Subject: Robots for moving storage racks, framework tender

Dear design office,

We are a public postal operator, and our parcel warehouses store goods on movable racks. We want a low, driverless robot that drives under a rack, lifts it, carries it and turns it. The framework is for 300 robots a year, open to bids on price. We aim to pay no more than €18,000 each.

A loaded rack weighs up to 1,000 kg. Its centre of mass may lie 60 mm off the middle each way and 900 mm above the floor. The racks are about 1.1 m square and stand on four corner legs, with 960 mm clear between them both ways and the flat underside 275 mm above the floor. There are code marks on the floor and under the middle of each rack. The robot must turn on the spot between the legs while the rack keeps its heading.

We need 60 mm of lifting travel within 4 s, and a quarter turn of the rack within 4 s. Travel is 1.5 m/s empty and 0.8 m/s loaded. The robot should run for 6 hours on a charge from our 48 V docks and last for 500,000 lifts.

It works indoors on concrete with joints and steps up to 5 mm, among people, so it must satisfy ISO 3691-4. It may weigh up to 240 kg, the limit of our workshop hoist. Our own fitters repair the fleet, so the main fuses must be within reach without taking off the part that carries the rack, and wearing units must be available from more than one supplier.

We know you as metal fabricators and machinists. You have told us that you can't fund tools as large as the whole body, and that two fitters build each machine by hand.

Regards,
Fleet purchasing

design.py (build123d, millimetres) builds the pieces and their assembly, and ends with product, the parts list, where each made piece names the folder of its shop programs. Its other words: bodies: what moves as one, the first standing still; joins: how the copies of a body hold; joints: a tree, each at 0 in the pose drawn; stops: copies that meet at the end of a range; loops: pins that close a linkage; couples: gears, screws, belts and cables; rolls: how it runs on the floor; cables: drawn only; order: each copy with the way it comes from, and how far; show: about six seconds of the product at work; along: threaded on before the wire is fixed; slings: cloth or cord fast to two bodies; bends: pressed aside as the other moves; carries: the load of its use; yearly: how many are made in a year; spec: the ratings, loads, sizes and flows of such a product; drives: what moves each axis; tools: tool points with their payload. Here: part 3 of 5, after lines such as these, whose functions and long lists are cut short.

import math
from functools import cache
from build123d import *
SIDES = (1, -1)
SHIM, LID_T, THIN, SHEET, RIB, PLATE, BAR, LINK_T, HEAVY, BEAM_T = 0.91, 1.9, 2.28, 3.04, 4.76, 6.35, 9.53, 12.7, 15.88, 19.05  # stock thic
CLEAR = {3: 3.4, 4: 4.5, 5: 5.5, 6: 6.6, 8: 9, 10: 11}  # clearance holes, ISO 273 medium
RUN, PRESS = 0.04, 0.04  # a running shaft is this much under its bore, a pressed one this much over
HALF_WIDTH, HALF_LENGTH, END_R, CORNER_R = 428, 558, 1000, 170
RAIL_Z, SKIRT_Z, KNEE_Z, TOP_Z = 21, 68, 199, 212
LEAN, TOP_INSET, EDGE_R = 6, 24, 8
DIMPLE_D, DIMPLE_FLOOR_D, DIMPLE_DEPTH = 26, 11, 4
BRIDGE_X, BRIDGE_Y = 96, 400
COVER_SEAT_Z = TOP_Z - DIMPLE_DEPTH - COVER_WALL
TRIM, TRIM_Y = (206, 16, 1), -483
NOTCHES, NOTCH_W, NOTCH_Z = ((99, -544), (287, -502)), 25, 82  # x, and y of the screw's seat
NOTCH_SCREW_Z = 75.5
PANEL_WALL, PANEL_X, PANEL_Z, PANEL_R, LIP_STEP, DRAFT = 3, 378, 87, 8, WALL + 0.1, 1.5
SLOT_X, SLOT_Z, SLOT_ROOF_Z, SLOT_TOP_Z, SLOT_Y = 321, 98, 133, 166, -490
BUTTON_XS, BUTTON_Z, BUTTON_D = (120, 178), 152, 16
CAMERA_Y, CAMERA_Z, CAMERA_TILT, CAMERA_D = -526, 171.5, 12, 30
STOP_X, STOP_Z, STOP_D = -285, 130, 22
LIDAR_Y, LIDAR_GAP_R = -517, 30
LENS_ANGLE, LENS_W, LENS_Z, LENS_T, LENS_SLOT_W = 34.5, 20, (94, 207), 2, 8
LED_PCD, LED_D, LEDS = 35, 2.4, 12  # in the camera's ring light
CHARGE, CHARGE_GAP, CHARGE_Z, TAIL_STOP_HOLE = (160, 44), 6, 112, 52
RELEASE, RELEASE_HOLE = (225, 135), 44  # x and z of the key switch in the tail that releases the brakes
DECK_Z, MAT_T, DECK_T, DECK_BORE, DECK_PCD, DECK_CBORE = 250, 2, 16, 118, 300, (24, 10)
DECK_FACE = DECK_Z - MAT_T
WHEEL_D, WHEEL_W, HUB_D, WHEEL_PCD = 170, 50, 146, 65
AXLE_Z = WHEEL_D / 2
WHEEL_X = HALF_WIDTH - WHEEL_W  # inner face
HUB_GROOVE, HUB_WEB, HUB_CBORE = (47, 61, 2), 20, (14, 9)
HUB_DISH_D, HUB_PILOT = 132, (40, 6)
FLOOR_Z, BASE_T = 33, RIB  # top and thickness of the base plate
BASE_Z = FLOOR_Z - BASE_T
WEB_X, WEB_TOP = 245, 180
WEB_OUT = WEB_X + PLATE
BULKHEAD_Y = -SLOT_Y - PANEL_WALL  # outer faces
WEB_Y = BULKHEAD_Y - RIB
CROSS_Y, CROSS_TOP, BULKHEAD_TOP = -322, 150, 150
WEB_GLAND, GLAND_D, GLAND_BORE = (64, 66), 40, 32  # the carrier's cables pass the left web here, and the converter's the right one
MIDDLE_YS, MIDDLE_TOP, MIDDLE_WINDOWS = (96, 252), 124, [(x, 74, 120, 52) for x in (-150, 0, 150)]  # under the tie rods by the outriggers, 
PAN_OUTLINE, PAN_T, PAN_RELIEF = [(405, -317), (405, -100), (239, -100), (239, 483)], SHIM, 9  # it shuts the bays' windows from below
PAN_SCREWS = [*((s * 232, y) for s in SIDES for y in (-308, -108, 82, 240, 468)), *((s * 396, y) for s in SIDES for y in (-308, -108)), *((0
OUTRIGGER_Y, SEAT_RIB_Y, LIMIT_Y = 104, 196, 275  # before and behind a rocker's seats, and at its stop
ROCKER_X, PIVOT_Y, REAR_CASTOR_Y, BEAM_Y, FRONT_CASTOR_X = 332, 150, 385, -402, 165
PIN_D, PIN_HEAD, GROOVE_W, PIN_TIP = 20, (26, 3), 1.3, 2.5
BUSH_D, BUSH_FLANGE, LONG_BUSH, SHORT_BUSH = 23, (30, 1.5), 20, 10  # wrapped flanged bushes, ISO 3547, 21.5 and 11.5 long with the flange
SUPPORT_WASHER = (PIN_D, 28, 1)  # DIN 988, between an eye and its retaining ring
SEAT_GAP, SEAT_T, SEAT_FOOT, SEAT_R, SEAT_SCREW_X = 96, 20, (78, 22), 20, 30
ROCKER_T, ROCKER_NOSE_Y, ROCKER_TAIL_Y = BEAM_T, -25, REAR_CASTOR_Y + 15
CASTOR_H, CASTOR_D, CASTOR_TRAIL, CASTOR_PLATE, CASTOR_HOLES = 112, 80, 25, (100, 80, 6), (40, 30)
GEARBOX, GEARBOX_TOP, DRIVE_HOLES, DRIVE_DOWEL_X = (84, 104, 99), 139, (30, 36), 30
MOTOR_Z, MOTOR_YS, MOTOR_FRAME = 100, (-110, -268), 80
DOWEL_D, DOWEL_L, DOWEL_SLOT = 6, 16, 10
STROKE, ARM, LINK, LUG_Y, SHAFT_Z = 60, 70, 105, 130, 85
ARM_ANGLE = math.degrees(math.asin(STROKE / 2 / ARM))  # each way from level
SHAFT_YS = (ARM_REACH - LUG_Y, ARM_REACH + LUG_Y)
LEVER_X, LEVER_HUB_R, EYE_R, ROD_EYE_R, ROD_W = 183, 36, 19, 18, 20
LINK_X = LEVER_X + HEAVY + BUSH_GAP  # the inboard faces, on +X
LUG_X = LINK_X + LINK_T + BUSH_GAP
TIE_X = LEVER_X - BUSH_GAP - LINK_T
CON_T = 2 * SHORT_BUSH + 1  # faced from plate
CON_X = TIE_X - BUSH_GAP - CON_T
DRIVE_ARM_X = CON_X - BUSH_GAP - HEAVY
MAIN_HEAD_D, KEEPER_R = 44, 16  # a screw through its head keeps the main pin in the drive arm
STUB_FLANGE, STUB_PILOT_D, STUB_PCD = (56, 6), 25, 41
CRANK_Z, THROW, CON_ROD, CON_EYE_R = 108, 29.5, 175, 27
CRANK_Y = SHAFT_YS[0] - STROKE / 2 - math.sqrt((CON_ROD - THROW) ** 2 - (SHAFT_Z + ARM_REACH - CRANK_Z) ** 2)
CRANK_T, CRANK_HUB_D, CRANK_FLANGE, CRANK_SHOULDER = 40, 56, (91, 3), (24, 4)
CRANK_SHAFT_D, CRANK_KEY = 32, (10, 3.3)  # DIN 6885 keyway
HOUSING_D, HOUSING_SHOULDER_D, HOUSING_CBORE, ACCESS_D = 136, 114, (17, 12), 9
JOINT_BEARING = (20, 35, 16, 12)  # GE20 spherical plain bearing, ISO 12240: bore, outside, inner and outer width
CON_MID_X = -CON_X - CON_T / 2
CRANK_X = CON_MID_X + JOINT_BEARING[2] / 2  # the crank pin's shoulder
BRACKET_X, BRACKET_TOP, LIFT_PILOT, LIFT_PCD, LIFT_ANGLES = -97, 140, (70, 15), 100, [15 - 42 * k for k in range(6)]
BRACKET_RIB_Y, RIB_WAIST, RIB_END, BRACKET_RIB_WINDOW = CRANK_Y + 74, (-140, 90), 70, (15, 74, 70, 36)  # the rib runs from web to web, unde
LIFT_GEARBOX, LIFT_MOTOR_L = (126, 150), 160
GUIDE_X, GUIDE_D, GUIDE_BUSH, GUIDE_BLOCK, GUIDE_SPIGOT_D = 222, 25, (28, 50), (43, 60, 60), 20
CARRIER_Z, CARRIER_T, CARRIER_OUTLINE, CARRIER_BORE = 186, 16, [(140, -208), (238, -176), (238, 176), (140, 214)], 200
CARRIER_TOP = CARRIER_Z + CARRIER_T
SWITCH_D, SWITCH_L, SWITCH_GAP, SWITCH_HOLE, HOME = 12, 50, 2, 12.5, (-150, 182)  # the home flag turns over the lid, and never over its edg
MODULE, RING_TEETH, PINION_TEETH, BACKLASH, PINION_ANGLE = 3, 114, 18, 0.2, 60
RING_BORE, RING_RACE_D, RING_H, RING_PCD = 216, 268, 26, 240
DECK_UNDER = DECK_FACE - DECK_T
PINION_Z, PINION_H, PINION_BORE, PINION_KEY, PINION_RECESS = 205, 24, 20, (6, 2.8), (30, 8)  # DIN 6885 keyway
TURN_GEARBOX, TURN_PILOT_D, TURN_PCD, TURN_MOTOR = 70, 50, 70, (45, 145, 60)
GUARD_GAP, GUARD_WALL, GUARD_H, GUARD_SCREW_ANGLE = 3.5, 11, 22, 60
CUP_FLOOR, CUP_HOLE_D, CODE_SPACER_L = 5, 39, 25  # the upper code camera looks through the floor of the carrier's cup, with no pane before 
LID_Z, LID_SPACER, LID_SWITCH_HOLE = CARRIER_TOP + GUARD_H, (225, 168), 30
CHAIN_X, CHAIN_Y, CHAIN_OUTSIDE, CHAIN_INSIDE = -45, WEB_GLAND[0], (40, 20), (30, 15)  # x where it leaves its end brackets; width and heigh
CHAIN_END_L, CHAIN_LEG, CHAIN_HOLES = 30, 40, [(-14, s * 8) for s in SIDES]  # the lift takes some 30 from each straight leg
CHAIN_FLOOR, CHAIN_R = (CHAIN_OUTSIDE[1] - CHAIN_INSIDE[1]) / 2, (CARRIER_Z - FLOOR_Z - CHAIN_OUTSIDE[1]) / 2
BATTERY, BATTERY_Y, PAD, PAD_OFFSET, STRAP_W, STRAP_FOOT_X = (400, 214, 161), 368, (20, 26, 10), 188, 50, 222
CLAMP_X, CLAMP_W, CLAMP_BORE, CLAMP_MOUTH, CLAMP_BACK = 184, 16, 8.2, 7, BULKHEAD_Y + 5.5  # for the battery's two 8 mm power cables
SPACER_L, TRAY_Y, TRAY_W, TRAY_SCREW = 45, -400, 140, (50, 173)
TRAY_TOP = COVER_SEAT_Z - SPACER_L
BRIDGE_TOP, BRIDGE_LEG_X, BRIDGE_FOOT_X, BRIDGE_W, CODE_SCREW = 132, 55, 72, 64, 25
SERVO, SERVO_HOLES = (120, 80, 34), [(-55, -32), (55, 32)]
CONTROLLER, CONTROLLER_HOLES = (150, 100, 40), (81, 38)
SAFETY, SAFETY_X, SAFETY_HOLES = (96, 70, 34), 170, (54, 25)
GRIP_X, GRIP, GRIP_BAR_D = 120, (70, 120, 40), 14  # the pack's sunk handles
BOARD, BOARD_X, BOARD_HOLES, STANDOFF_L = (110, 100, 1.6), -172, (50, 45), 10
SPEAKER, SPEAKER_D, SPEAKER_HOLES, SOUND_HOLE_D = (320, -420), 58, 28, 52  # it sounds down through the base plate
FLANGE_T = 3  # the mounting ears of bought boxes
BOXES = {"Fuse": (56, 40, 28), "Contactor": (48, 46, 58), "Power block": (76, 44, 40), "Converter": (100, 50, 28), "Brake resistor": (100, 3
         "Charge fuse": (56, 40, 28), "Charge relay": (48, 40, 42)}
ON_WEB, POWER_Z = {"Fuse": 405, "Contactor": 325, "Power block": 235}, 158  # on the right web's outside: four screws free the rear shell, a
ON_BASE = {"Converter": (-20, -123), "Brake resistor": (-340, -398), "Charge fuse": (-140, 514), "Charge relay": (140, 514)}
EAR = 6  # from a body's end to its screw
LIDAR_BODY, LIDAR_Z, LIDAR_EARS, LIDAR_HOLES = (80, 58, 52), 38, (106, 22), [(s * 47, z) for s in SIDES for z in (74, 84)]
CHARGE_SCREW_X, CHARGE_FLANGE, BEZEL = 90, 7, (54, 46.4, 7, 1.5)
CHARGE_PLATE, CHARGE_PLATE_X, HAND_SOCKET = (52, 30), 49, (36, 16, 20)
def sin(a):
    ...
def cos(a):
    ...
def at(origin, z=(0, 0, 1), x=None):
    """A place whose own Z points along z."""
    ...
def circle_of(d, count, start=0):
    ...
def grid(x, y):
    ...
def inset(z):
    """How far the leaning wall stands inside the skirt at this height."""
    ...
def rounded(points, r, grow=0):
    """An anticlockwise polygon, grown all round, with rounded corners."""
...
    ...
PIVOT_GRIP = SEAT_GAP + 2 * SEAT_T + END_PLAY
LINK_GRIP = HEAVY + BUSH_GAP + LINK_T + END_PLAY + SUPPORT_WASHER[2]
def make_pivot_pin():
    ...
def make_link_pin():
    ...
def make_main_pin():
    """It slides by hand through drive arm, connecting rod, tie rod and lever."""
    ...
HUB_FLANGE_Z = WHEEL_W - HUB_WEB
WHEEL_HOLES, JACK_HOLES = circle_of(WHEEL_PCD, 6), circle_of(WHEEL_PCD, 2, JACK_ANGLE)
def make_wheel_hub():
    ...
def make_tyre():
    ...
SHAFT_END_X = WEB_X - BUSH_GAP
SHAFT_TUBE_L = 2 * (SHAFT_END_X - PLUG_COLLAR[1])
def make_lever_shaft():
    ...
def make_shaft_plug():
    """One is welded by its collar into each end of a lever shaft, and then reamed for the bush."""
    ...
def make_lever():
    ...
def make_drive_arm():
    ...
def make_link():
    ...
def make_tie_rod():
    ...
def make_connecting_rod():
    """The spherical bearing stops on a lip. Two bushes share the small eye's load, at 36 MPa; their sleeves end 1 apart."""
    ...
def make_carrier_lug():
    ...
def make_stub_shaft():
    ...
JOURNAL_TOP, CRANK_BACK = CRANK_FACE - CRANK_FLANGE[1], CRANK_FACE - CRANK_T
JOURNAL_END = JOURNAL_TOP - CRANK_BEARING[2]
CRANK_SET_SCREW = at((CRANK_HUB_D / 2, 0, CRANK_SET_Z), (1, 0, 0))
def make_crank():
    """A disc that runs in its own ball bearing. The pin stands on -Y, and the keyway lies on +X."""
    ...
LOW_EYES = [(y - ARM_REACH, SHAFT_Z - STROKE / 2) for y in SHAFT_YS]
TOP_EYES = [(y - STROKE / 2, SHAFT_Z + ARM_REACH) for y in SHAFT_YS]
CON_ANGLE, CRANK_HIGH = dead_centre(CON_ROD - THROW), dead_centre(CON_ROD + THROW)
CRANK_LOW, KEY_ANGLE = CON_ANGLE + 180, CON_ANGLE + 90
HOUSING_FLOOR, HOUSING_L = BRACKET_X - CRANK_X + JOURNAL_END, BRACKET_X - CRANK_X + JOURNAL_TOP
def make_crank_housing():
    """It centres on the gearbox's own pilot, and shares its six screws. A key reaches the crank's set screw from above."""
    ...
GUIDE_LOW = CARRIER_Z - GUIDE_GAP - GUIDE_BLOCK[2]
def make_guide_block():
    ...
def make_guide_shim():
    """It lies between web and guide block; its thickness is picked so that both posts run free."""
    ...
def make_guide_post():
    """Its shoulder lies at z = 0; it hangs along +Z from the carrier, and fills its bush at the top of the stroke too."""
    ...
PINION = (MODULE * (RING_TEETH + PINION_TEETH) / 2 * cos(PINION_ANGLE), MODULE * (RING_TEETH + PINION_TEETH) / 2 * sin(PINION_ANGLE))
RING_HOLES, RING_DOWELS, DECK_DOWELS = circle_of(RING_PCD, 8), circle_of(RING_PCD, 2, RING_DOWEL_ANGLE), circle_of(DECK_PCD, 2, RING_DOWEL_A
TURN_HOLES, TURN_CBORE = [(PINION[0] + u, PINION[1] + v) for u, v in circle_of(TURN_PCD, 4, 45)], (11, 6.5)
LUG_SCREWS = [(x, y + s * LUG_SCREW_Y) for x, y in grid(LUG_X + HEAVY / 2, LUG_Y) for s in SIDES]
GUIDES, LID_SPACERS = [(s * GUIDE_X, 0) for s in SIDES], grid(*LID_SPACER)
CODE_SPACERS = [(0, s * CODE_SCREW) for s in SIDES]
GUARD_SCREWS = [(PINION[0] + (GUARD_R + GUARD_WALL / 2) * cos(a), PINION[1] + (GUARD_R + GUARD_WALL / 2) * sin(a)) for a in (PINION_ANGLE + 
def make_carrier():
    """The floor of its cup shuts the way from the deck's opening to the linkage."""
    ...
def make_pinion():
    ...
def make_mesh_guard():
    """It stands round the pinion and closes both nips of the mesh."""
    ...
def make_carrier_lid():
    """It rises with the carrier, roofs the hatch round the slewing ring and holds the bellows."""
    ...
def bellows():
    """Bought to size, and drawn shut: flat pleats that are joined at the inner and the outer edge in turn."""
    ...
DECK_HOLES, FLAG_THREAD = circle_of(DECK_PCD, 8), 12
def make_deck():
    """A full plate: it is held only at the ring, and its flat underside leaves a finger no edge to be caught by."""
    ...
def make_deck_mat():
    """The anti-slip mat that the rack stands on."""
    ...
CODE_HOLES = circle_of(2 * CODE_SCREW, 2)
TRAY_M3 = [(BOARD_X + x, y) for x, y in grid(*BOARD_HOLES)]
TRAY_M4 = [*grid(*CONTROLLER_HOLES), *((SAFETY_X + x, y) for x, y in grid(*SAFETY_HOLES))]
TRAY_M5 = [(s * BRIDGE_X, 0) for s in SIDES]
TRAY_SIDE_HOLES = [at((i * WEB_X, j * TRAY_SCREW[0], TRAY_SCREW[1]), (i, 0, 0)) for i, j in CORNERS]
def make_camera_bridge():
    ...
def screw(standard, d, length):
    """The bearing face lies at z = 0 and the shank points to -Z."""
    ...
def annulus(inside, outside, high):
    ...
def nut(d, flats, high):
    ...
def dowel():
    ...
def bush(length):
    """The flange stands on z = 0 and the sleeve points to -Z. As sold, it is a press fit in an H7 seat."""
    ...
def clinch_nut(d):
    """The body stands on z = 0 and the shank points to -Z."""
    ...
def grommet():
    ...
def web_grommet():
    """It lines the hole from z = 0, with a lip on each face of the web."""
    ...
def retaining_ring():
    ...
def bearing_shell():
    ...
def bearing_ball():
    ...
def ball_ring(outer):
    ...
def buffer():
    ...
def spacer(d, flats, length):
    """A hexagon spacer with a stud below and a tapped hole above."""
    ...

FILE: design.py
# ---------------------------------------------------------------- bought units, outside only

def facing(way, *points):
    return [at(point, way) for point in points]


UP, DOWN, LEFT, RIGHT, FORE, AFT = (0, 0, 1), (0, 0, -1), (-1, 0, 0), (1, 0, 0), (0, -1, 0), (0, 1, 0)
BATTERY_BACK = BATTERY_Y + BATTERY[1] / 2
TERMINAL_X, TERMINAL_Y, TERMINAL_ZS = (70, 110), BATTERY_BACK + 14, (POWER_Z + 12, POWER_Z + 28)  # the pack's plugs lie over the rear bulkhead, behind the rear shell
WHEEL_MOTOR_L, SOCKET, MOTOR_PLUG = MOTOR_YS[0] - MOTOR_YS[1], (14, 14, 5), (20, 16, 46)  # a motor's plug block: its height, and its ends from the flange
SOCKET_PITCH = 17


def row(count, pitch=SOCKET_PITCH):
    return [pitch * (k - (count - 1) / 2) for k in range(count)]

SOCKETS = {  # where each unit has its keyed sockets; Z points out
    "Battery": facing(RIGHT, *((TERMINAL_X[1], TERMINAL_Y, z) for z in TERMINAL_ZS)) + facing(LEFT, *((TERMINAL_X[0], TERMINAL_Y, z) for z in TERMINAL_ZS)),  # plus, minus, CAN, charging port
    "Charge block": facing(FORE, *((x, -CHARGE[1] / 2, 40) for x in row(3, 40))),  # hand socket, its pilot, plates
    "Charge fuse": facing(UP, (-14, 0, 28), (14, 10, 28)) + facing(RIGHT, (28, 11, 17)),  # in, 20 A, 50 A
    "Charge relay": facing(LEFT, (-24, 11, 17)) + facing(UP, (-12, 10, 42), (12, -10, 42)),  # in, out, coil and mirror contact
    "Fuse": facing(RIGHT, (28, 12, 15)) + facing(UP, (-12, 12, 28), (16, 12, 28)),  # in, 100 A, 10 A
    "Contactor": facing(UP, (12, 12, 58), (-12, 12, 58)) + facing(LEFT, (-24, -13, 49)),  # in, out, coil and mirror contact
    "Power block": facing(UP, *((x, 12, 40) for x in (20, -20, 0))) + facing(LEFT, *((-38, y, z) for y in (13, -13) for z in (31, 14))),  # plus, minus, converter, four drives
    "Converter": facing(AFT, (-15, 25, 14), (30, 25, 14)) + facing(UP, *((x, -10, 28) for x in (-5, -30, 45))),
    "Brake resistor": facing(UP, (0, 0, 25)),
    "Servo drive": facing(AFT, *((x, SERVO[1] / 2, 16) for x in row(6, 16))),  # bus, supply, resistor, motor, encoder, bus
    "Controller": facing(AFT, *((x, CONTROLLER[1] / 2, 20) for x in row(6, 25))) + facing(FORE, (40, -CONTROLLER[1] / 2, 24)),
    "Safety controller": facing(AFT, *((x, SAFETY[1] / 2, 26) for x in row(6, 15))) + facing(FORE, *((x, -SAFETY[1] / 2, 20) for x in row(4, 20)))
    + facing(AFT, *((x, SAFETY[1] / 2, 10) for x in row(4, 20))),  # the lower row: charge relay, left encoder, deck-down switch, right encoder
    **{name: facing(UP, *((x, (frame + MOTOR_PLUG[0]) / 2 + 1, MOTOR_PLUG[2]) for x in row(count)))  # motor, encoder, a wheel's safe speed; the plugs lie along the motor
       for name, frame, count in (("Wheel motor", MOTOR_FRAME, 3), ("Lift motor", MOTOR_FRAME, 2), ("Turn motor", TURN_MOTOR[2], 2))},
    "Code camera": facing(AFT, (0, 19, 11)),
    "Front camera": facing(RIGHT, (19, 0, -20)),
    "Lidar": [at((s * LIDAR_BODY[0] / 2, LIDAR_Y, LIDAR_Z + 20), (s, 0, 0)) for s in SIDES],  # field outputs and field choice, Ethernet
}


def sockets(name):
    """In the open part: a unit's sockets, each with its key."""
    with Locations(*SOCKETS[name]):
        Box(*SOCKET, align=BOTTOM)
        block((-1, 1), (SOCKET[1] / 2 - 1, SOCKET[1] / 2), (1, SOCKET[2]), Mode.SUBTRACT)


def castor_top():
    w, length, t = CASTOR_PLATE
    with BuildPart() as part:
        extrude(Pos(0, 0, CASTOR_H - t) * pad_blank(w, length), t)
        rod(62, CASTOR_H - t, CASTOR_H - 14)
        holes(grid(*CASTOR_HOLES), CLEAR[8], CASTOR_H, -t)
        holes([(0, 0)], 20, CASTOR_H - 14, 10)
    return part.part


def castor_fork():
    crown = CASTOR_H - 14.1
    with BuildPart() as part:
        with BuildSketch(Plane.YZ):
            add(rounded([(CASTOR_TRAIL - 12, 28), (CASTOR_TRAIL + 14, 28), (26, crown - 6), (-26, crown - 6)], 5))
        extrude(amount=30, both=True)
        block((-26, 26), (-50, 80), (0, CASTOR_D + 4), Mode.SUBTRACT)
        rod(62, crown - 9, crown)
        rod(19.9, crown, crown + 10)
        with Locations(at((0, CASTOR_TRAIL, CASTOR_D / 2), (1, 0, 0))):
            Cylinder(5.95, 64)
    return part.part


def castor_wheel():
    r = CASTOR_D / 2
    half = [(6, 25.8), (14, 25.8), (16, 22), (r - 10, 22), (r - 9, 25), (r - 3, 25), (r, 22), (r, 5), (r - 3, 2), (r - 14, 2)]
    return turned([*half, *((x, -z) for x, z in half[::-1])])


def servo_motor(name, frame, length):
    """Along +Z from its flange, with brake, encoder and a plug on +Y."""
    with BuildPart() as part:
        with BuildSketch() as section:
            Rectangle(frame, frame)
            chamfer(section.vertices(), frame / 8)
        extrude(amount=length)
        with Locations(*[(0, 0, z) for z in (12, length - 55, length - 22)]):
            add(annulus(frame + 1, 2 * frame, 1.5), mode=Mode.SUBTRACT)
        block([s * (len(SOCKETS[name]) * SOCKET_PITCH / 2 + 1) for s in SIDES], (0, frame / 2 + MOTOR_PLUG[0]), MOTOR_PLUG[1:])
        sockets(name)
    return part.part


FLANGE_X, OUTPUT_T = WHEEL_X + HUB_FLANGE_Z, 12
GEARBOX_SCREWS = [(ROCKER_X + x, y) for x, y in grid(*DRIVE_HOLES)]


def wheel_gearbox(side):
    w, length, high = GEARBOX
    with BuildPart() as part:
        with BuildSketch(Plane.YZ.offset(side * (ROCKER_X - w / 2))):
            with Locations((0, GEARBOX_TOP - high / 2)):
                RectangleRounded(length, high, 6)
        extrude(amount=side * w)
        with Locations(at((side * ROCKER_X, 0, AXLE_Z), (side, 0, 0))):
            rod(88, 0, FLANGE_X - OUTPUT_T - ROCKER_X - 0.2)
            rod(45, 0, 80, mode=Mode.SUBTRACT)
        with Locations(at((side * ROCKER_X, 0, MOTOR_Z), (0, -1, 0))):
            rod(MOTOR_FRAME - 4, length / 2, -MOTOR_YS[0] - 14)
            block((-MOTOR_FRAME / 2, MOTOR_FRAME / 2), (-MOTOR_FRAME / 2, MOTOR_FRAME / 2), (-MOTOR_YS[0] - 14, -MOTOR_YS[0]))
        holes([(side * x, y) for x, y in GEARBOX_SCREWS], 10, GEARBOX_TOP, -20)
        holes([(side * ROCKER_X + x, y) for x, y in DRIVE_DOWELS], DOWEL_D, GEARBOX_TOP, -8)
    return part.part


def wheel_flange():
    with BuildPart() as part:
        rod(84, 0, -OUTPUT_T)
        rod(44.9, 0, ROCKER_X - FLANGE_X + 0.2)
        rod(HUB_PILOT[0] - RUN, 0, HUB_PILOT[1])
        holes(WHEEL_HOLES, 8, 0, -OUTPUT_T)
    return part.part


LIFT_COLLAR = LIFT_FACE_X - CRANK_X + CRANK_BACK


def lift_gearbox():
    """Along +Z from its mounting face."""
    (d, length), pilot, long = LIFT_GEARBOX, (LIFT_PILOT[0] - RUN / 2) / 2, LIFT_PILOT[1]
    with BuildPart() as part:
        add(turned([(0, -long), (pilot, -long), (pilot, 0), (d / 2, 0), (d / 2, 28), (d / 2 - 5, 33), (d / 2 - 5, length - 45), (45, length - 35), (45, length), (0, length)]))
        holes([(0, 0)], 45, -long, long + 40)
        holes(LIFT_THREADS, 10, 0, 20)
    return part.part


def keyed_shaft(d, key, length, collar_d, collar, inside):
    """An output shaft along +Z from its shoulder, with the key on +X."""
    with BuildPart() as part:
        rod(d - RUN / 2, 0, length)
        rod(collar_d, 0, -collar - inside)
        block((0, d / 2 + key[1] - 0.3), (-key[0] / 2 + 0.01, key[0] / 2 - 0.01), (1, length - 1))
    return part.part


def lift_shaft():
    return keyed_shaft(CRANK_SHAFT_D, CRANK_KEY, CRANK_T - 1, 44.9, LIFT_COLLAR, 39.8)


def turn_gearbox():
    """Its mounting face lies at z = 0, the output points up, and the motor comes on -X."""
    half = TURN_GEARBOX / 2
    with BuildPart() as part:
        extrude(pad_blank(TURN_GEARBOX, TURN_GEARBOX), -TURN_GEARBOX)
        rod(TURN_PILOT_D - RUN, 0, 6)
        with Locations(at((0, 0, -half - 3), (-1, 0, 0))):
            rod(TURN_MOTOR[2], half, half + TURN_MOTOR[0])
        holes([(0, 0)], 28, 6, -36)
        holes(circle_of(TURN_PCD, 4, 45), 6, 0, -14)
    return part.part


TURN_SHAFT_L = PINION_H - PINION_RECESS[1] - 0.5


def turn_shaft():
    with BuildPart() as part:
        add(keyed_shaft(PINION_BORE, PINION_KEY, TURN_SHAFT_L, 27.9, PINION_Z - CARRIER_Z, 29.8))
        holes([(0, 0)], 6, TURN_SHAFT_L, -18)
    return part.part


RACE_Z = (CARRIER_TOP + DECK_UNDER) / 2


def inner_ring():
    r = RING_RACE_D / 2 - 0.1
    with BuildPart() as part:
        add(turned([(RING_BORE / 2, CARRIER_TOP), (r, CARRIER_TOP), (r, RACE_Z - 5), (r + 5, RACE_Z), (r, RACE_Z + 5), (r, CARRIER_TOP + RING_H), (RING_BORE / 2, CARRIER_TOP + RING_H)]))
        holes(RING_HOLES, CLEAR[8], CARRIER_TOP, RING_H)
        holes(RING_HOLES, 14, CARRIER_TOP + RING_H, -9)
        holes(RING_DOWELS, DOWEL_D, CARRIER_TOP, DOWEL_L / 2)
    return part.part


def toothed_ring():
    r, low = RING_RACE_D / 2, DECK_UNDER - RING_H
    with BuildPart() as part:
        extrude(Pos(0, 0, low) * gear(RING_TEETH), RING_H, dir=(0, 0, 1))
        add(turned([(0, low), (r, low), (r, RACE_Z - 5.05), (r + 5.05, RACE_Z), (r, RACE_Z + 5.05), (r, DECK_UNDER), (0, DECK_UNDER)]), mode=Mode.SUBTRACT)
        holes(DECK_HOLES, 10, DECK_UNDER, -RING_H)
        holes(DECK_DOWELS, DOWEL_D, DECK_UNDER, -10)
    return part.part


def eared_box(size, screws, ear=2 * EAR):
    """A case with mounting ears at both ends."""
    w, length, high = size
    with BuildPart() as part:
        with BuildSketch():
            RectangleRounded(w, length, 3)
        extrude(amount=high)
        with BuildSketch():
            RectangleRounded(w + 2 * ear, length if len(screws) > 2 or screws[0][1] else min(length - 8, 20), 2)
        extrude(amount=FLANGE_T)
        holes(screws, CLEAR[4], 0, FLANGE_T)
    return part.part


def power_part(name):
    with BuildPart() as part:
        add(eared_box(BOXES[name], EARS[name]))
        sockets(name)
    return part.part


def servo_drive():
    w, length, high = SERVO
    with BuildPart() as part:
        add(eared_box((w - 20, length, high - 6), grid(*SERVO_HOLES[1]), 10))
        sockets("Servo drive")
        with GridLocations(8, 1, 11, 1):
            block((-1.2, 1.2), (-length / 2 + 4, length / 2 - 4), (high - 6, high))
    return part.part


def controller():
    w, length, high = CONTROLLER
    with BuildPart() as part:
        add(eared_box((w, length, high - 5), grid(*CONTROLLER_HOLES), 11))
        sockets("Controller")
        with GridLocations(10, 1, 14, 1):
            block((-1.5, 1.5), (-length / 2 + 4, length / 2 - 4), (high - 5, high))
    return part.part


def safety_controller():
    with BuildPart() as part:
        add(eared_box(SAFETY, grid(*SAFETY_HOLES), 11))
        sockets("Safety controller")
    return part.part


def chain_end():
    """It lies on z = 0, and the chain leaves it toward +X. Each cable is tied to a tooth of the comb at its tail."""
    (w, high), inside = CHAIN_OUTSIDE, CHAIN_INSIDE[0]
    with BuildPart() as part:
        block((-CHAIN_END_L, 0), (-w / 2, w / 2), (0, high))
        block((-CHAIN_END_L, 0), (-inside / 2, inside / 2), (CHAIN_FLOOR, high), Mode.SUBTRACT)
        with GridLocations(1, inside / 4, 1, 4):
            block((-CHAIN_END_L - 10, -CHAIN_END_L + 2), (-2, 2), (CHAIN_FLOOR, 2 * CHAIN_FLOOR))
        holes(CHAIN_HOLES, CLEAR[4], 0, CHAIN_FLOOR)
    return part.part


def speaker():
    with BuildPart() as part:
        extrude(pad_blank(2 * SPEAKER_HOLES + 12, 2 * SPEAKER_HOLES + 12), FLANGE_T)
        add(turned([(0, FLANGE_T), (SPEAKER_D / 2, FLANGE_T), (17, 16), (20, 16), (20, 28), (0, 28)]))
        holes(grid(SPEAKER_HOLES, SPEAKER_HOLES), CLEAR[4], 0, FLANGE_T)
    return part.part


def battery():
    w, length, high = BATTERY
    with BuildPart() as part:
        with Locations((0, BATTERY_Y, FLOOR_Z)):
            Box(w, length, high, align=BOTTOM)
        fillet(part.edges(), 6)
        block(TERMINAL_X, (BATTERY_Y, TERMINAL_Y + 10), (TERMINAL_ZS[0] - 12, FLOOR_Z + high))
        with Locations(*[(s * GRIP_X, BATTERY_Y, FLOOR_Z + high) for s in SIDES]):
            Box(*GRIP, align=TOP, mode=Mode.SUBTRACT)
            with Locations((0, 0, -GRIP_BAR_D / 2 - 1)):
                Cylinder(GRIP_BAR_D / 2, GRIP[1], rotation=(90, 0, 0))
        sockets("Battery")
    return part.part


CHARGE_OUT = 64


def charge_block():
    """Along +Z from the rear bulkhead."""
    with BuildPart() as part:
        extrude(pad_blank(2 * CHARGE_SCREW_X + 18, CHARGE[1]), CHARGE_FLANGE)
        extrude(pad_blank(*CHARGE), CHARGE_OUT)
        sockets("Charge block")
        holes([(x, z - CHARGE_Z) for x, z in REAR_BULKHEAD_M5], CLEAR[5], 0, CHARGE_FLANGE)
        with Locations(*[(s * CHARGE_PLATE_X, 0, CHARGE_OUT - 2) for s in SIDES]):
            add(charge_plate(), mode=Mode.SUBTRACT)
        with Locations((0, 0, CHARGE_OUT)):  # the hand charger's socket, with its key
            Box(*HAND_SOCKET, align=TOP, mode=Mode.SUBTRACT)
            block((-1.5, 1.5), (HAND_SOCKET[1] / 2 - 3, HAND_SOCKET[1] / 2), (-HAND_SOCKET[2], 0))
    return part.part


def charge_plate():
    with BuildPart() as part:
        extrude(pad_blank(*CHARGE_PLATE), 3)
        rod(8, 0, -30)  # the terminal stud
    return part.part


def code_camera():
    with BuildPart() as part:
        add(eared_box((38, 38, 28), [(s * CODE_SCREW, 0) for s in SIDES], 11))
        sockets("Code camera")
        add(turned([(0, 28), (19, 28), (19, 36), (11, 36), (10, 33), (8, 33), (8, 40), (0, 40)]))
    return part.part


def lidar():
    w, length, high = LIDAR_BODY
    top = LIDAR_Z + high
    with BuildPart() as part:
        block((-w / 2, w / 2), (-BULKHEAD_Y, -BULKHEAD_Y - length), (LIDAR_Z, top))
        fillet(part.edges().filter_by(Axis.Z).group_by(Axis.Y)[0], 12)
        with Locations((0, LIDAR_Y, 0)):
            add(turned([(0, top), (27, top), (27, SLOT_Z - 2), (25.5, SLOT_Z - 2), (22, SLOT_ROOF_Z - 3), (0, SLOT_ROOF_Z - 3)]))
        block((-LIDAR_EARS[0] / 2, LIDAR_EARS[0] / 2), (-BULKHEAD_Y, -BULKHEAD_Y - FLANGE_T), (top - LIDAR_EARS[1], top))  # its screws go in from the front
        bores([at((x, -BULKHEAD_Y, z), (0, 1, 0)) for x, z in LIDAR_HOLES], CLEAR[4], FLANGE_T)
        sockets("Lidar")
    return part.part


CAMERA_BACK = -PANEL_WALL - 28


def front_camera():
    """Its shoulder bears on the back of the panel; the ring light screws onto its barrel."""
    with BuildPart() as part:
        extrude(Pos(0, 0, CAMERA_BACK) * pad_blank(38, 38), -CAMERA_BACK - PANEL_WALL)
        add(turned([(0, -PANEL_WALL), (CAMERA_D / 2, -PANEL_WALL), (CAMERA_D / 2, 4.5), (11, 4.5), (11, 5), (0, 5)]))
        sockets("Front camera")
    return part.part


def ring_light():
    high, floor = BEZEL[2:]
    with BuildPart() as part:
        add(turned([(CAMERA_D / 2, floor), (BEZEL[1] / 2 - 0.2, floor), (BEZEL[1] / 2 - 0.2, high), (11.5, high), (11.5, 5), (CAMERA_D / 2, 5)]))
        holes(circle_of(LED_PCD, LEDS), LED_D, high, -1)
    return part.part


BUTTON_BACK, STOP_BACK, COLLAR_T = -26, -34, 1.5
TAIL_STOP = (40, 34)  # its head stands clear of the shell, and within the safety edge


def push_button():
    return turned([(0, BUTTON_BACK), (BUTTON_D / 2, BUTTON_BACK), (BUTTON_D / 2, 0), (9.5, 0), (9, 1.5), (7.5, 1.5), (7.5, 0.5), (5.8, 0.5), (5.8, 1.8), (0, 1.8)])


def stop_button(head=29, high=20):
    with BuildPart() as part:
        with BuildSketch(Plane.XZ) as section:
            Polygon((0, STOP_BACK), (STOP_D / 2, STOP_BACK), (STOP_D / 2, COLLAR_T), (13.5, COLLAR_T), (13.5, 6), (10, 6), (10, high - 11), (head / 2, high - 11), (head / 2, high), (0, high), align=None)
            fillet(section.vertices().group_by(Axis.Y)[-1].sort_by(Axis.X)[-1], 5)
        revolve(axis=Axis.Z)
    return part.part


def release_switch():
    with BuildPart() as part:
        add(turned([(0, STOP_BACK), (STOP_D / 2, STOP_BACK), (STOP_D / 2, 0), (14.5, 0), (14.5, 10), (12, 12), (12, 26), (0, 26)]))
        block((-1.2, 1.2), (-4, 4), (12, 26), Mode.SUBTRACT)  # the key's slot
    return part.part


def switch():
    """An inductive switch; its face lies at z = 0."""
    return turned([(0, -SWITCH_L), (SWITCH_D / 2, -SWITCH_L), (SWITCH_D / 2, 0), (0, 0)])


LAMP_Z = (LENS_Z[0] + 8, LENS_Z[1] - 16)


def lamp_strip():
    """It sticks behind the lens, about the axis of the body's corner."""
    face = [(CORNER_R - inset(z) - PANEL_WALL / cos(LEAN) - 0.1, z) for z in LAMP_Z]
    with BuildPart() as part:
        add(turned([*face, *((r - 4, z) for r, z in face[::-1])]))
        block((-10, 10), (0, -CORNER_R), LAMP_Z, Mode.INTERSECT)
    return part.part


# ---------------------------------------------------------------- where every copy goes

def lengthwise(x):
    """For a flat piece that stands in the robot's YZ, from x toward +X."""
    return Plane.YZ.offset(x).location


def crosswise(y):
    """For a flat piece that stands in the robot's XZ, from y toward -Y."""
    return Plane.XZ.offset(-y).location


def paired(x, t):
    """The two places of a flat piece whose inboard face lies x from the middle."""
    return [lengthwise(x), lengthwise(-x - t)]


def downward(points, z):
    return [Pos(x, y, z) for x, y in points]


def upward(points, z):
    return [at((x, y, z), (0, 0, -1)) for x, y in points]


def along_x(x, y, z, way):
    return at((x, y, z), (way, 0, 0))


def along_y(x, y, z, way):
    return at((x, y, z), (0, way, 0), (1, 0, 0))


CRANK_PIN = (CRANK_Y + THROW * cos(CRANK_LOW), CRANK_Z + THROW * sin(CRANK_LOW))
CRANK_PLACE = at((CRANK_X, CRANK_Y, CRANK_Z), (-1, 0, 0), (0, cos(KEY_ANGLE), sin(KEY_ANGLE)))
HOUSING = at((BRACKET_X, CRANK_Y, CRANK_Z), (-1, 0, 0), (0, -1, 0))
FLIP, HALF_TURN = Rot(180, 0, 0), Rot(0, 0, 180)
WHEELS = [along_x(s * WHEEL_X, 0, AXLE_Z, s) for s in SIDES]
LINKS = [(s, y, z) for y, z in LOW_EYES for s in SIDES]  # front right, front left, rear right, rear left
LINK_PINS = [*(along_x(s * LEVER_X, y, z, s) for s, y, z in LINKS), *(along_x(s * (LUG_X + HEAVY), y, z + LINK, -s) for s, y, z in LINKS),
             *(along_x(s * (LEVER_X + HEAVY), y, z, -s) for y, z in TOP_EYES for s in SIDES if (s, y) != (-1, TOP_EYES[0][0]))]
MAIN_PIN = at((-DRIVE_ARM_X, *TOP_EYES[0]), (-1, 0, 0), (0, sin(ARM_ANGLE), -cos(ARM_ANGLE)))
PIVOT_PINS = [p * Pos(0, 0, SEAT_GAP / 2 + SEAT_T) * FLIP for p in PIVOTS]
STUBS = [along_x(s * WEB_OUT, y, SHAFT_Z, -s) for y in SHAFT_YS for s in SIDES]
PINION_PLACE = Pos(*PINION, PINION_Z) * Rot(0, 0, 180 / PINION_TEETH)
DRIVE_WALLS = [crosswise(CROSS_Y + RIB / 2), HALF_TURN * crosswise(-CROSS_Y + RIB / 2)]
SERVOS = [at((s * SERVO_X, CROSS_Y + way * RIB / 2, WALL_SERVO_Z), (0, way, 0), (-way, 0, 0)) for way in (-1, 1) for s in SIDES]  # right and left wheel, lift, turn
STOPS = [along_y(STOP_X, SLOT_Y, STOP_Z, -1), along_y(-STOP_X, BULKHEAD_Y, STOP_Z, 1)]
SWITCH_X = LEVER_X + LINK_GRIP + GROOVE_W + PIN_TIP + SWITCH_GAP
FLAG_Z = DECK_UNDER - 4
SWITCHES = [along_x(s * SWITCH_X, y, z, -s) for s, (y, z) in zip(SIDES, WEB_SWITCHES)] + [Pos(*HOME, FLAG_Z - SWITCH_GAP)]
CODE_CAMERAS = [Pos(0, 0, CARRIER_Z - CODE_SPACER_L - FLANGE_T) * Rot(0, 0, 90), Pos(0, 0, BRIDGE_TOP - THIN) * FLIP]
CHAIN_ENDS = [Pos(CHAIN_X, CHAIN_Y, FLOOR_Z), Pos(CHAIN_X, CHAIN_Y, CARRIER_Z) * FLIP]
CHARGER = along_y(0, BULKHEAD_Y, CHARGE_Z, 1)
TRAY = Pos(0, TRAY_Y, 0)
BOARD_Z = TRAY_TOP - THIN + STANDOFF_L
RELEASE_PLACE = along_y(RELEASE[0], BULKHEAD_Y, RELEASE[1], 1)
BOX_PLACES = {**{name: along_x(WEB_OUT, y, POWER_Z, 1) for name, y in ON_WEB.items()}, **{name: Pos(*centre, FLOOR_Z) for name, centre in ON_BASE.items()}}
POST_PLACES = [Pos(s * post_x(y), y, 0) * Rot(0, 0, 90 - 90 * s) for s, y in POSTS]
TURN_MOTOR_Z = CARRIER_Z - TURN_GEARBOX / 2 - 3


def tail_lug_place(wall):
    yaw = math.degrees(math.atan2(wall.z_dir.Y, wall.z_dir.X))
    return Pos(0, HALF_LENGTH - END_R, 0) * Rot(0, 0, yaw) * Pos(END_R - SHEET - 0.05, 0, 0)


PLACES = {
    "Base plate": [Pos(0, 0, BASE_Z)],
    "Floor pan": [Pos(0, 0, BASE_Z - PAN_T)],
    "Pan screw": upward(PAN_SCREWS, BASE_Z - PAN_T),
    "Web": paired(WEB_X, PLATE),
    "Web grommet": [along_x(s * WEB_X, *WEB_GLAND, s) for s in SIDES],
    "Cross member": [crosswise(CROSS_Y + RIB / 2)],
    "Front bulkhead": [crosswise(-WEB_Y)],
    "Rear bulkhead": [crosswise(BULKHEAD_Y)],
    "Middle member": [crosswise(y + RIB / 2) for y in MIDDLE_YS],
    **{name: [crosswise(y + PLATE / 2), HALF_TURN * crosswise(PLATE / 2 - y)] for name, y in (("Outrigger", OUTRIGGER_Y), ("Seat rib", SEAT_RIB_Y), ("Rocker stop", LIMIT_Y))},
    "Drive wall": DRIVE_WALLS,
    "Motor bracket": [lengthwise(BRACKET_X)],
    "Bracket rib": [crosswise(BRACKET_RIB_Y + PLATE / 2)],
    "Skirt": [Pos(), HALF_TURN],
    "Cover post": POST_PLACES,
    "Post nut": [p * nut_place for p in POST_PLACES for nut_place in (Pos(*POST_FOOT_HOLE, FLOOR_Z + SHEET), *upward([POST_HOLE], COVER_SEAT_Z - SHEET))],
    "Foot screw": upward(FOOT_SCREWS, BASE_Z),
    "Nose lug": [Pos(s * x, 0, 0) * crosswise(y + PANEL_WALL + RIB) for x, y in NOTCHES for s in SIDES],
    "Tail lug": [tail_lug_place(p) for p in TAIL_SCREWS],
    "Tail nut": [tail_lug_place(p) * TAIL_LUG_HOLE.offset(-SHEET).location * FLIP for p in TAIL_SCREWS],
    "Grommet": [turn * EDGE_LEAD * Pos(0, 0, -SHEET - 0.1) * FLIP for turn in (Pos(), HALF_TURN)],
    "Rocker arm": paired(ROCKER_X - ROCKER_T / 2, ROCKER_T),
    "Castor beam": [crosswise(BEAM_Y + BEAM_T / 2)],
    "Drive plate": [Pos(s * ROCKER_X, 0, GEARBOX_TOP) for s in SIDES],
    "Castor plate": downward(CASTORS, CASTOR_H),
    "Pivot tube": PIVOTS,
    "Pivot bush": [p * turn * Pos(0, 0, HUB_TUBE_L / 2) for p in PIVOTS for turn in (Pos(), FLIP)],
    "Pivot seat": [p * Rot(0, turn, 0) * Pos(0, 0, SEAT_GAP / 2) for p in PIVOTS for turn in (0, 180)],
    "Pivot pin": PIVOT_PINS,
    "Pivot ring": [p * Pos(0, 0, PIVOT_GRIP + 0.05) for p in PIVOT_PINS],
    "Seat dowel": downward(SEAT_DOWELS, FLOOR_Z + DOWEL_SEAT - DOWEL_L),
    "Seat screw": upward(SEAT_SCREWS, BASE_Z),
    "Buffer": downward(BUFFERS, FLOOR_Z),
    "Castor top": downward(CASTORS, 0),
    "Castor fork": downward(CASTORS, 0),
    "Castor wheel": [along_x(x, y + CASTOR_TRAIL, CASTOR_D / 2, 1) for x, y in CASTORS],
    "Castor screw": upward([(x + u, y + v) for x, y in CASTORS for u, v in grid(*CASTOR_HOLES)], CASTOR_H - CASTOR_PLATE[2]),
    "Right gearbox": [Pos()],
    "Left gearbox": [Pos()],
    "Wheel motor": [along_y(s * ROCKER_X, MOTOR_YS[0], MOTOR_Z, -1) for s in SIDES],
    "Wheel flange": [w * Pos(0, 0, HUB_FLANGE_Z) for w in WHEELS],
    "Drive dowel": downward([(s * ROCKER_X + x, y) for s in SIDES for x, y in DRIVE_DOWELS], GEARBOX_TOP - 8),
    "Drive screw": downward([(s * x, y) for s in SIDES for x, y in GEARBOX_SCREWS], DRIVE_TOP),
    "Wheel hub": WHEELS,
    "Tyre": WHEELS,
    "Wheel screw": [w * Pos(x, y, WHEEL_W - HUB_CBORE[1]) for w in WHEELS for x, y in WHEEL_HOLES],
    "Lever shaft": [along_x(0, y, SHAFT_Z, 1) for y in SHAFT_YS],
    "Shaft plug": [along_x(s * SHAFT_TUBE_L / 2, y, SHAFT_Z, s) for y in SHAFT_YS for s in SIDES],
    "Lever": [p * Pos(y, SHAFT_Z) * Rot(0, 0, ARM_ANGLE) for y in SHAFT_YS for p in paired(LEVER_X, HEAVY)],
    "Drive arm": [paired(DRIVE_ARM_X, HEAVY)[1] * Pos(SHAFT_YS[0], SHAFT_Z) * Rot(0, 0, ARM_ANGLE)],
    "Shaft bush": [along_x(s * SHAFT_END_X, y, SHAFT_Z, s) for y in SHAFT_YS for s in SIDES],
    "Stub shaft": STUBS,
    "Stub screw": [p * Pos(x, y, -STUB_FLANGE[1]) * FLIP for p in STUBS for x, y in circle_of(STUB_PCD, 4, 45)],
    "Link": [paired(LINK_X, LINK_T)[s < 0] * Pos(y, z) * Rot(0, 0, 90) for s, y, z in LINKS],
    "Link bush": [p for s, y, z in LINKS for p in (along_x(s * LINK_X, y, z, -s), along_x(s * (LINK_X + LINK_T), y, z + LINK, s))],
    "Tie rod": [p * Pos(*TOP_EYES[0]) for p in paired(TIE_X, LINK_T)],
    "Tie bush": [along_x(s * (TIE_X + LINK_T), y, z, s) for s in SIDES for y, z in TOP_EYES],
    "Link pin": LINK_PINS,

    "Link washer": [p * Pos(0, 0, LINK_GRIP - SUPPORT_WASHER[2]) for p in LINK_PINS],
    "Link ring": [p * Pos(0, 0, LINK_GRIP + 0.05) for p in LINK_PINS],
    "Carrier lug": [paired(LUG_X, HEAVY)[s < 0] * Pos(y, z + LINK) for s, y, z in LINKS],
    "Main pin": [MAIN_PIN],
    "Keeper screw": [MAIN_PIN * Pos(KEEPER_R, 0, -PIN_HEAD[1]) * FLIP],
    "Connecting rod": [paired(CON_X, CON_T)[1] * Pos(*CRANK_PIN) * Rot(0, 0, CON_ANGLE)],
    "Rod bush": [along_x(CON_MID_X + s * CON_T / 2, *TOP_EYES[0], s) for s in SIDES],
    "Bearing shell": [along_x(CON_MID_X + JOINT_BEARING[3] / 2, *CRANK_PIN, -1)],
    "Bearing ball": [CRANK_PLACE * Pos(0, -THROW, 0)],
    "Crank": [CRANK_PLACE],
    "Crank washer": [CRANK_PLACE * Pos(0, -THROW, JOINT_BEARING[2])],
    "Pin screw": [CRANK_PLACE * Pos(0, -THROW, JOINT_BEARING[2] + 2)],
    "Crank screw": [CRANK_PLACE * CRANK_SET_SCREW * Pos(0, 0, CRANK_SHAFT_D / 2 + CRANK_KEY[1] - 0.3 + 8 - CRANK_HUB_D / 2)],
    "Crank housing": [HOUSING],
    "Bearing outer": [HOUSING * Pos(0, 0, HOUSING_FLOOR)],
    "Bearing inner": [CRANK_PLACE * Pos(0, 0, JOURNAL_END)],
    "Lift gearbox": [along_x(LIFT_FACE_X, CRANK_Y, CRANK_Z, 1)],
    "Lift motor": [along_x(LIFT_FACE_X + LIFT_GEARBOX[1], CRANK_Y, CRANK_Z, 1)],
    "Lift shaft": [CRANK_PLACE * Pos(0, 0, CRANK_BACK)],
    "Lift screw": [HOUSING * p for p in downward(LIFT_THREADS, HOUSING_FLOOR - HOUSING_CBORE[1])],
    "Guide shim": paired(WEB_X - SHIM, SHIM),
    "Guide block": [Pos(x, y, GUIDE_LOW) * turn for (x, y), turn in zip(GUIDES, (Pos(), HALF_TURN))],
    "Guide bush": downward(GUIDES, GUIDE_LOW + (GUIDE_BLOCK[2] - GUIDE_BUSH[1]) / 2),
    "Guide screw": [along_x(s * WEB_OUT, y, z, s) for s in SIDES for y, z in WEB_GUIDE_HOLES],
    "Guide post": upward(GUIDES, CARRIER_Z),
    "Post washer": downward(GUIDES, CARRIER_TOP),
    "Post screw": downward(GUIDES, CARRIER_TOP + 2.5),
    "Carrier": [Pos(0, 0, CARRIER_Z)],
    "Lug screw": downward(LUG_SCREWS, CARRIER_TOP),
    "Turn gearbox": [Pos(*PINION, CARRIER_Z)],
    "Turn motor": [at((PINION[0] - TURN_GEARBOX / 2 - TURN_MOTOR[0], PINION[1], TURN_MOTOR_Z), (-1, 0, 0), (0, 0, -1))],
    "Turn shaft": [PINION_PLACE],
    "Turn screw": downward(TURN_HOLES, CARRIER_TOP - TURN_CBORE[1]),
    "Pinion": [PINION_PLACE],
    "Pinion washer": [PINION_PLACE * Pos(0, 0, PINION_H - PINION_RECESS[1])],
    "Pinion screw": [PINION_PLACE * Pos(0, 0, PINION_H - PINION_RECESS[1] + 2)],
    "Mesh guard": [Pos(0, 0, CARRIER_TOP)],
    "Guard screw": downward(GUARD_SCREWS, LID_Z + LID_T),
    "Lid spacer": downward(LID_SPACERS, CARRIER_TOP),
    "Carrier lid": [Pos(0, 0, LID_Z)],
    "Lid screw": downward(LID_SPACERS, LID_Z + LID_T),
    "Bellows": [Pos(0, 0, TOP_Z)],
    "Inner ring": [Pos()],
    "Toothed ring": [Pos()],
    "Ring dowel": downward(RING_DOWELS, CARRIER_TOP - DOWEL_L / 2),
    "Ring screw": downward(RING_HOLES, CARRIER_TOP + RING_H - 9),
    "Deck": [Pos(0, 0, DECK_FACE)],
    "Deck mat": [Pos(0, 0, DECK_FACE)],
    "Deck dowel": downward(DECK_DOWELS, DECK_UNDER - 10),
    "Deck screw": downward(DECK_HOLES, DECK_FACE - DECK_CBORE[1]),
    "Home flag": upward([HOME], DECK_UNDER),
    "Switch": SWITCHES[::2],
    "Safety switch": SWITCHES[1:2],
    "Switch nut": [*(along_x(s * x, y, z, s * way) for s, (y, z) in zip(SIDES, WEB_SWITCHES) for x, way in ((WEB_OUT, 1), (WEB_X, -1))),
                   Pos(*HOME, CARRIER_TOP), *upward([HOME], CARRIER_Z)],
    "Camera bridge": [Pos()],
    "Bridge screw": downward(BRIDGE_SCREWS, FLOOR_Z + THIN),
    "Code camera": CODE_CAMERAS,
    "Code nut": downward(CODE_HOLES, BRIDGE_TOP),
    "Code spacer": upward(CODE_SPACERS, CARRIER_Z),
    "Code screw": upward(CODE_SPACERS, CARRIER_Z - CODE_SPACER_L - FLANGE_T) + upward(CODE_HOLES, BRIDGE_TOP - THIN - FLANGE_T),
    "Chain end": CHAIN_ENDS,
    "Chain screw": [p * Pos(x, y, CHAIN_FLOOR) for p in CHAIN_ENDS for x, y in CHAIN_HOLES],
    **{name: [place] for name, place in BOX_PLACES.items()},
    "Power screw": [place * p for name, place in BOX_PLACES.items() for p in downward(EARS[name], FLANGE_T)],
    "Servo drive": SERVOS,
    "Servo screw": [p * Pos(x * s, y, FLANGE_T) for p, s in zip(SERVOS, 2 * SIDES) for x, y in SERVO_HOLES],
    "Battery": [Pos()],
    "Battery pad": downward([(s * PAD_OFFSET, BRIDGE_Y) for s in SIDES], COVER_SEAT_Z - THIN - PAD[2]),
    "Battery strap": [Pos(0, BRIDGE_Y, 0)],
    "Strap nut": upward([(x, BRIDGE_Y) for x, _ in TRAY_M5], COVER_SEAT_Z - THIN),
    "Strap screw": downward(STRAP_SCREWS, FLOOR_Z + THIN),
    "Charge block": [CHARGER],
    "Charge plate": [CHARGER * Pos(s * CHARGE_PLATE_X, 0, CHARGE_OUT - 2) for s in SIDES],
    "Charge screw": [along_y(x, BULKHEAD_Y + CHARGE_FLANGE, z, 1) for x, z in REAR_BULKHEAD_M5],
    "Cable clamp": [lengthwise(CLAMP_X)],
    "Clamp screw": [along_y(x, CLAMP_BACK, z, 1) for x, z in CLAMP_SCREWS],
    "Tray": [TRAY],
    "Tray screw": [TRAY * p * Pos(0, 0, -THIN) * FLIP for p in TRAY_SIDE_HOLES],
    "Controller": [TRAY * Pos(0, 0, TRAY_TOP)],
    "Safety controller": [TRAY * Pos(SAFETY_X, 0, TRAY_TOP)],
    "Speaker": [Pos(*SPEAKER, FLOOR_Z)],
    "Speaker screw": downward(SPEAKER_SCREWS, FLOOR_Z + FLANGE_T),
    "Device screw": [TRAY * p for p in downward(TRAY_M4, TRAY_TOP + FLANGE_T)],
    "Device nut": [TRAY * p for p in upward(TRAY_M4, TRAY_TOP - THIN)],
    "Spacer nut": [TRAY * p for p in upward(TRAY_M5, TRAY_TOP - THIN)],
    "Board standoff": [TRAY * p for p in downward(TRAY_M3, TRAY_TOP - THIN)],
    "IO board": [TRAY * Pos(BOARD_X, 0, BOARD_Z)],
    "Board screw": [TRAY * p for p in downward(TRAY_M3, BOARD_Z + BOARD[2])],
    "Cover spacer": [TRAY * p for p in downward(TRAY_M5, TRAY_TOP)],
    "Lidar": [Pos()],
    "Lidar screw": [along_y(x, -BULKHEAD_Y - FLANGE_T, z, -1) for x, z in LIDAR_HOLES],
    "Front panel": [Pos()],
    "Front camera": [CAMERA.location],
    "Camera bezel": [CAMERA.location],
    "Ring light": [CAMERA.location],
    "Button": [b.location for b in BUTTONS],
    "Button light": [b.location * Pos(0, 0, 0.5) for b in BUTTONS],
    "Button nut": [b.location * Pos(0, 0, -PANEL_WALL) * FLIP for b in BUTTONS],
    "Stop button": STOPS[:1],
    "Tail stop button": STOPS[1:],
    "Stop collar": STOPS,
    "Stop nut": [p * Pos(0, 0, -t) * FLIP for p, t in zip(STOPS, (PANEL_WALL, RIB))],
    "Release switch": [RELEASE_PLACE],
    "Release nut": [RELEASE_PLACE * Pos(0, 0, -RIB) * FLIP],
    "Lens": LENSES,
    "Lamp strip": LENSES,
    "Front shell": [Pos()],
    "Rear shell": [Pos()],
    "Panel screw": [*(along_y(x, SLOT_Y, z, -1) for x, z in PANEL_HOLES), *(along_y(s * x, y, NOTCH_SCREW_Z, -1) for x, y in NOTCHES for s in SIDES)],
    "Tail screw": [p.location for p in TAIL_SCREWS],
    "Wheel arch": [Pos(), HALF_TURN],
    "Arch insert": upward(ARCH_SCREWS, FLOOR_Z),
    "Arch screw": upward(ARCH_SCREWS, BASE_Z),
    "Safety edge": [Pos(), HALF_TURN],
    "Front cover": [Pos()],
    "Rear cover": [Pos()],
    "Trim": [Pos(0, TRIM_Y, TOP_Z)],
    "Cover screw": downward([(x, end * y) for end in SIDES for x, y in COVER_HOLES], TOP_Z - DIMPLE_DEPTH),
}

SCREWS = {
    # All go in with medium threadlocker; those that bear on plastics or on the board have a nylon patch instead.
    "Seat screw": ("ISO7380", 8, 25), "Castor screw": ("ISO4762", 8, 16), "Drive screw": ("ISO4762", 10, 25), "Wheel screw": ("ISO4762", 8, 20),
    "Stub screw": ("ISO10642", 5, 12), "Crank screw": ("ISO4026", 8, 8), "Lift screw": ("ISO4762", 10, 40), "Guide screw": ("ISO4762", 6, 20),
    "Post screw": ("ISO4762", 10, 20), "Lug screw": ("ISO4762", 8, 30), "Turn screw": ("ISO4762", 6, 20), "Pinion screw": ("ISO4762", 6, 16),
    "Ring screw": ("ISO4762", 8, 30), "Deck screw": ("ISO4762", 10, 25), "Home flag": ("ISO4017", 6, 10), "Bridge screw": ("ISO4762", 4, 8),
    "Code screw": ("ISO4762", 4, 8), "Power screw": ("ISO4762", 4, 8), "Servo screw": ("ISO4762", 4, 8), "Strap screw": ("ISO4762", 6, 8),
    "Charge screw": ("ISO4762", 5, 12), "Tray screw": ("ISO7380", 5, 8), "Device screw": ("ISO4762", 4, 8), "Board screw": ("ISO4762", 3, 6),
    "Lidar screw": ("ISO4762", 4, 8), "Panel screw": ("ISO7380", 4, 8), "Tail screw": ("ISO7380", 4, 10), "Arch screw": ("ISO7380", 4, 10),
    "Cover screw": ("ISO7380", 5, 10), "Foot screw": ("ISO7380", 5, 12), "Speaker screw": ("ISO4762", 4, 8), "Lid screw": ("ISO7380", 4, 8),
    "Guard screw": ("ISO7380", 4, 35), "Keeper screw": ("ISO4762", 5, 12), "Pin screw": ("ISO4762", 8, 16), "Pan screw": ("ISO7380", 4, 6), "Chain screw": ("ISO7380", 4, 8),
    "Clamp screw": ("ISO7380", 4, 10),
}


def copies(name, piece=None):
    """Every copy of a piece at its place; a screw is made from its size."""
    piece = piece or screw(*SCREWS[name])
    return [place * piece for place in PLACES[name]]


if __name__ == "__main__":
    assembly = Compound(children=[
        *copies("Base plate", make_base_plate()),  # Base plate
        *copies("Floor pan", make_floor_pan()),  # Floor pan
        *copies("Pan screw"),  # Pan screw
        *copies("Web", make_web()),  # Web
        *copies("Web grommet", web_grommet()),  # Web grommet
        *copies("Cross member", make_cross_member()),  # Cross member
        *copies("Front bulkhead", make_front_bulkhead()),  # Front bulkhead
        *copies("Rear bulkhead", make_rear_bulkhead()),  # Rear bulkhead
        *copies("Outrigger", make_outrigger()),  # Outrigger
        *copies("Middle member", make_middle_member()),  # Middle member
        *copies("Seat rib", make_seat_rib()),  # Seat rib
        *copies("Rocker stop", make_rocker_stop()),  # Rocker stop
        *copies("Drive wall", make_drive_wall()),  # Drive wall
        *copies("Motor bracket", make_motor_bracket()),  # Motor bracket
        *copies("Bracket rib", make_bracket_rib()),  # Bracket rib
        *copies("Skirt", make_skirt()),  # Skirt
        *copies("Cover post", make_cover_post()),  # Cover post
        *copies("Post nut", clinch_nut(5)),  # Post nut
        *copies("Foot screw"),  # Foot screw
        *copies("Nose lug", make_nose_lug()),  # Nose lug
        *copies("Tail lug", make_tail_lug()),  # Tail lug
        *copies("Tail nut", clinch_nut(4)),  # Tail nut
        *copies("Grommet", grommet()),  # Grommet
        *copies("Rocker arm", make_rocker_arm()),  # Rocker arm
        *copies("Castor beam", make_castor_beam()),  # Castor beam
        *copies("Drive plate", make_drive_plate()),  # Drive plate
        *copies("Castor plate", make_castor_plate()),  # Castor plate
        *copies("Pivot tube", make_pivot_tube()),  # Pivot tube
        *copies("Pivot bush", bush(LONG_BUSH)),  # Pivot bush
        *copies("Pivot seat", make_pivot_seat()),  # Pivot seat
        *copies("Pivot pin", make_pivot_pin()),  # Pivot pin
        *copies("Pivot ring", retaining_ring()),  # Pivot ring
        *copies("Seat dowel", dowel()),  # Seat dowel
        *copies("Seat screw"),  # Seat screw
        *copies("Buffer", buffer()),  # Buffer
        *copies("Castor top", castor_top()),  # Castor top
        *copies("Castor fork", castor_fork()),  # Castor fork
        *copies("Castor wheel", castor_wheel()),  # Castor wheel
        *copies("Castor screw"),  # Castor screw
        *copies("Right gearbox", wheel_gearbox(1)),  # Right gearbox
        *copies("Left gearbox", wheel_gearbox(-1)),  # Left gearbox
        *copies("Wheel motor", servo_motor("Wheel motor", MOTOR_FRAME, WHEEL_MOTOR_L)),  # Wheel motor
        *copies("Wheel flange", wheel_flange()),  # Wheel flange
        *copies("Drive dowel", dowel()),  # Drive dowel
        *copies("Drive screw"),  # Drive screw
        *copies("Wheel hub", make_wheel_hub()),  # Wheel hub
        *copies("Tyre", make_tyre()),  # Tyre
        *copies("Wheel screw"),  # Wheel screw
        *copies("Lever shaft", make_lever_shaft()),  # Lever shaft
        *copies("Shaft plug", make_shaft_plug()),  # Shaft plug
        *copies("Lever", make_lever()),  # Lever
        *copies("Drive arm", make_drive_arm()),  # Drive arm
        *copies("Shaft bush", bush(LONG_BUSH)),  # Shaft bush
        *copies("Stub shaft", make_stub_shaft()),  # Stub shaft
        *copies("Stub screw"),  # Stub screw
        *copies("Link", make_link()),  # Link
        *copies("Link bush", bush(SHORT_BUSH)),  # Link bush
        *copies("Tie rod", make_tie_rod()),  # Tie rod
        *copies("Tie bush", bush(SHORT_BUSH)),  # Tie bush
        *copies("Link pin", make_link_pin()),  # Link pin
        *copies("Link washer", annulus(*SUPPORT_WASHER)),  # Link washer
        *copies("Link ring", retaining_ring()),  # Link ring
        *copies("Carrier lug", make_carrier_lug()),  # Carrier lug
        *copies("Main pin", make_main_pin()),  # Main pin
        *copies("Keeper screw"),  # Keeper screw
        *copies("Connecting rod", make_connecting_rod()),  # Connecting rod
        *copies("Rod bush", bush(SHORT_BUSH)),  # Rod bush
        *copies("Bearing shell", bearing_shell()),  # Bearing shell
        *copies("Bearing ball", bearing_ball()),  # Bearing ball
        *copies("Crank", make_crank()),  # Crank
        *copies("Crank screw"),  # Crank screw
        *copies("Crank washer", annulus(8.4, 24, 2)),  # Crank washer
        *copies("Pin screw"),  # Pin screw
        *copies("Crank housing", make_crank_housing()),  # Crank housing
        *copies("Bearing outer", ball_ring(True)),  # Bearing outer
        *copies("Bearing inner", ball_ring(False)),  # Bearing inner
        *copies("Lift gearbox", lift_gearbox()),  # Lift gearbox
        *copies("Lift motor", servo_motor("Lift motor", MOTOR_FRAME, LIFT_MOTOR_L)),  # Lift motor
        *copies("Lift shaft", lift_shaft()),  # Lift shaft
        *copies("Lift screw"),  # Lift screw
        *copies("Guide shim", make_guide_shim()),  # Guide shim
        *copies("Guide block", make_guide_block()),  # Guide block
        *copies("Guide bush", annulus(GUIDE_D, GUIDE_BUSH[0] + PRESS, GUIDE_BUSH[1])),  # Guide bush
        *copies("Guide screw"),  # Guide screw
        *copies("Guide post", make_guide_post()),  # Guide post
        *copies("Post washer", annulus(10.5, 30, 2.5)),  # Post washer
        *copies("Post screw"),  # Post screw
        *copies("Carrier", make_carrier()),  # Carrier
        *copies("Lug screw"),  # Lug screw
        *copies("Turn gearbox", turn_gearbox()),  # Turn gearbox
        *copies("Turn motor", servo_motor("Turn motor", TURN_MOTOR[2], TURN_MOTOR[1])),  # Turn motor
        *copies("Turn shaft", turn_shaft()),  # Turn shaft
        *copies("Turn screw"),  # Turn screw
        *copies("Pinion", make_pinion()),  # Pinion
        *copies("Pinion washer", annulus(6.6, 28, 2)),  # Pinion washer
        *copies("Pinion screw"),  # Pinion screw
        *copies("Mesh guard", make_mesh_guard()),  # Mesh guard
        *copies("Guard screw"),  # Guard screw
        *copies("Lid spacer", spacer(4, 7, GUARD_H)),  # Lid spacer
        *copies("Carrier lid", make_carrier_lid()),  # Carrier lid
        *copies("Lid screw"),  # Lid screw
        *copies("Bellows", bellows()),  # Bellows
        *copies("Inner ring", inner_ring()),  # Inner ring
        *copies("Toothed ring", toothed_ring()),  # Toothed ring
        *copies("Ring dowel", dowel()),  # Ring dowel
        *copies("Ring screw"),  # Ring screw
        *copies("Deck", make_deck()),  # Deck
        *copies("Deck mat", make_deck_mat()),  # Deck mat
        *copies("Deck dowel", dowel()),  # Deck dowel
        *copies("Deck screw"),  # Deck screw
        *copies("Home flag"),  # Home flag
        *copies("Switch", switch()),  # Switch
        *copies("Safety switch", switch()),  # Safety switch
        *copies("Switch nut", nut(SWITCH_D, 17, 4)),  # Switch nut
        *copies("Camera bridge", make_camera_bridge()),  # Camera bridge
        *copies("Bridge screw"),  # Bridge screw
        *copies("Code camera", code_camera()),  # Code camera
        *copies("Code nut", clinch_nut(4)),  # Code nut
        *copies("Code spacer", spacer(4, 7, CODE_SPACER_L)),  # Code spacer
        *copies("Code screw"),  # Code screw
        *copies("Chain end", chain_end()),  # Chain end
        *copies("Chain screw"),  # Chain screw
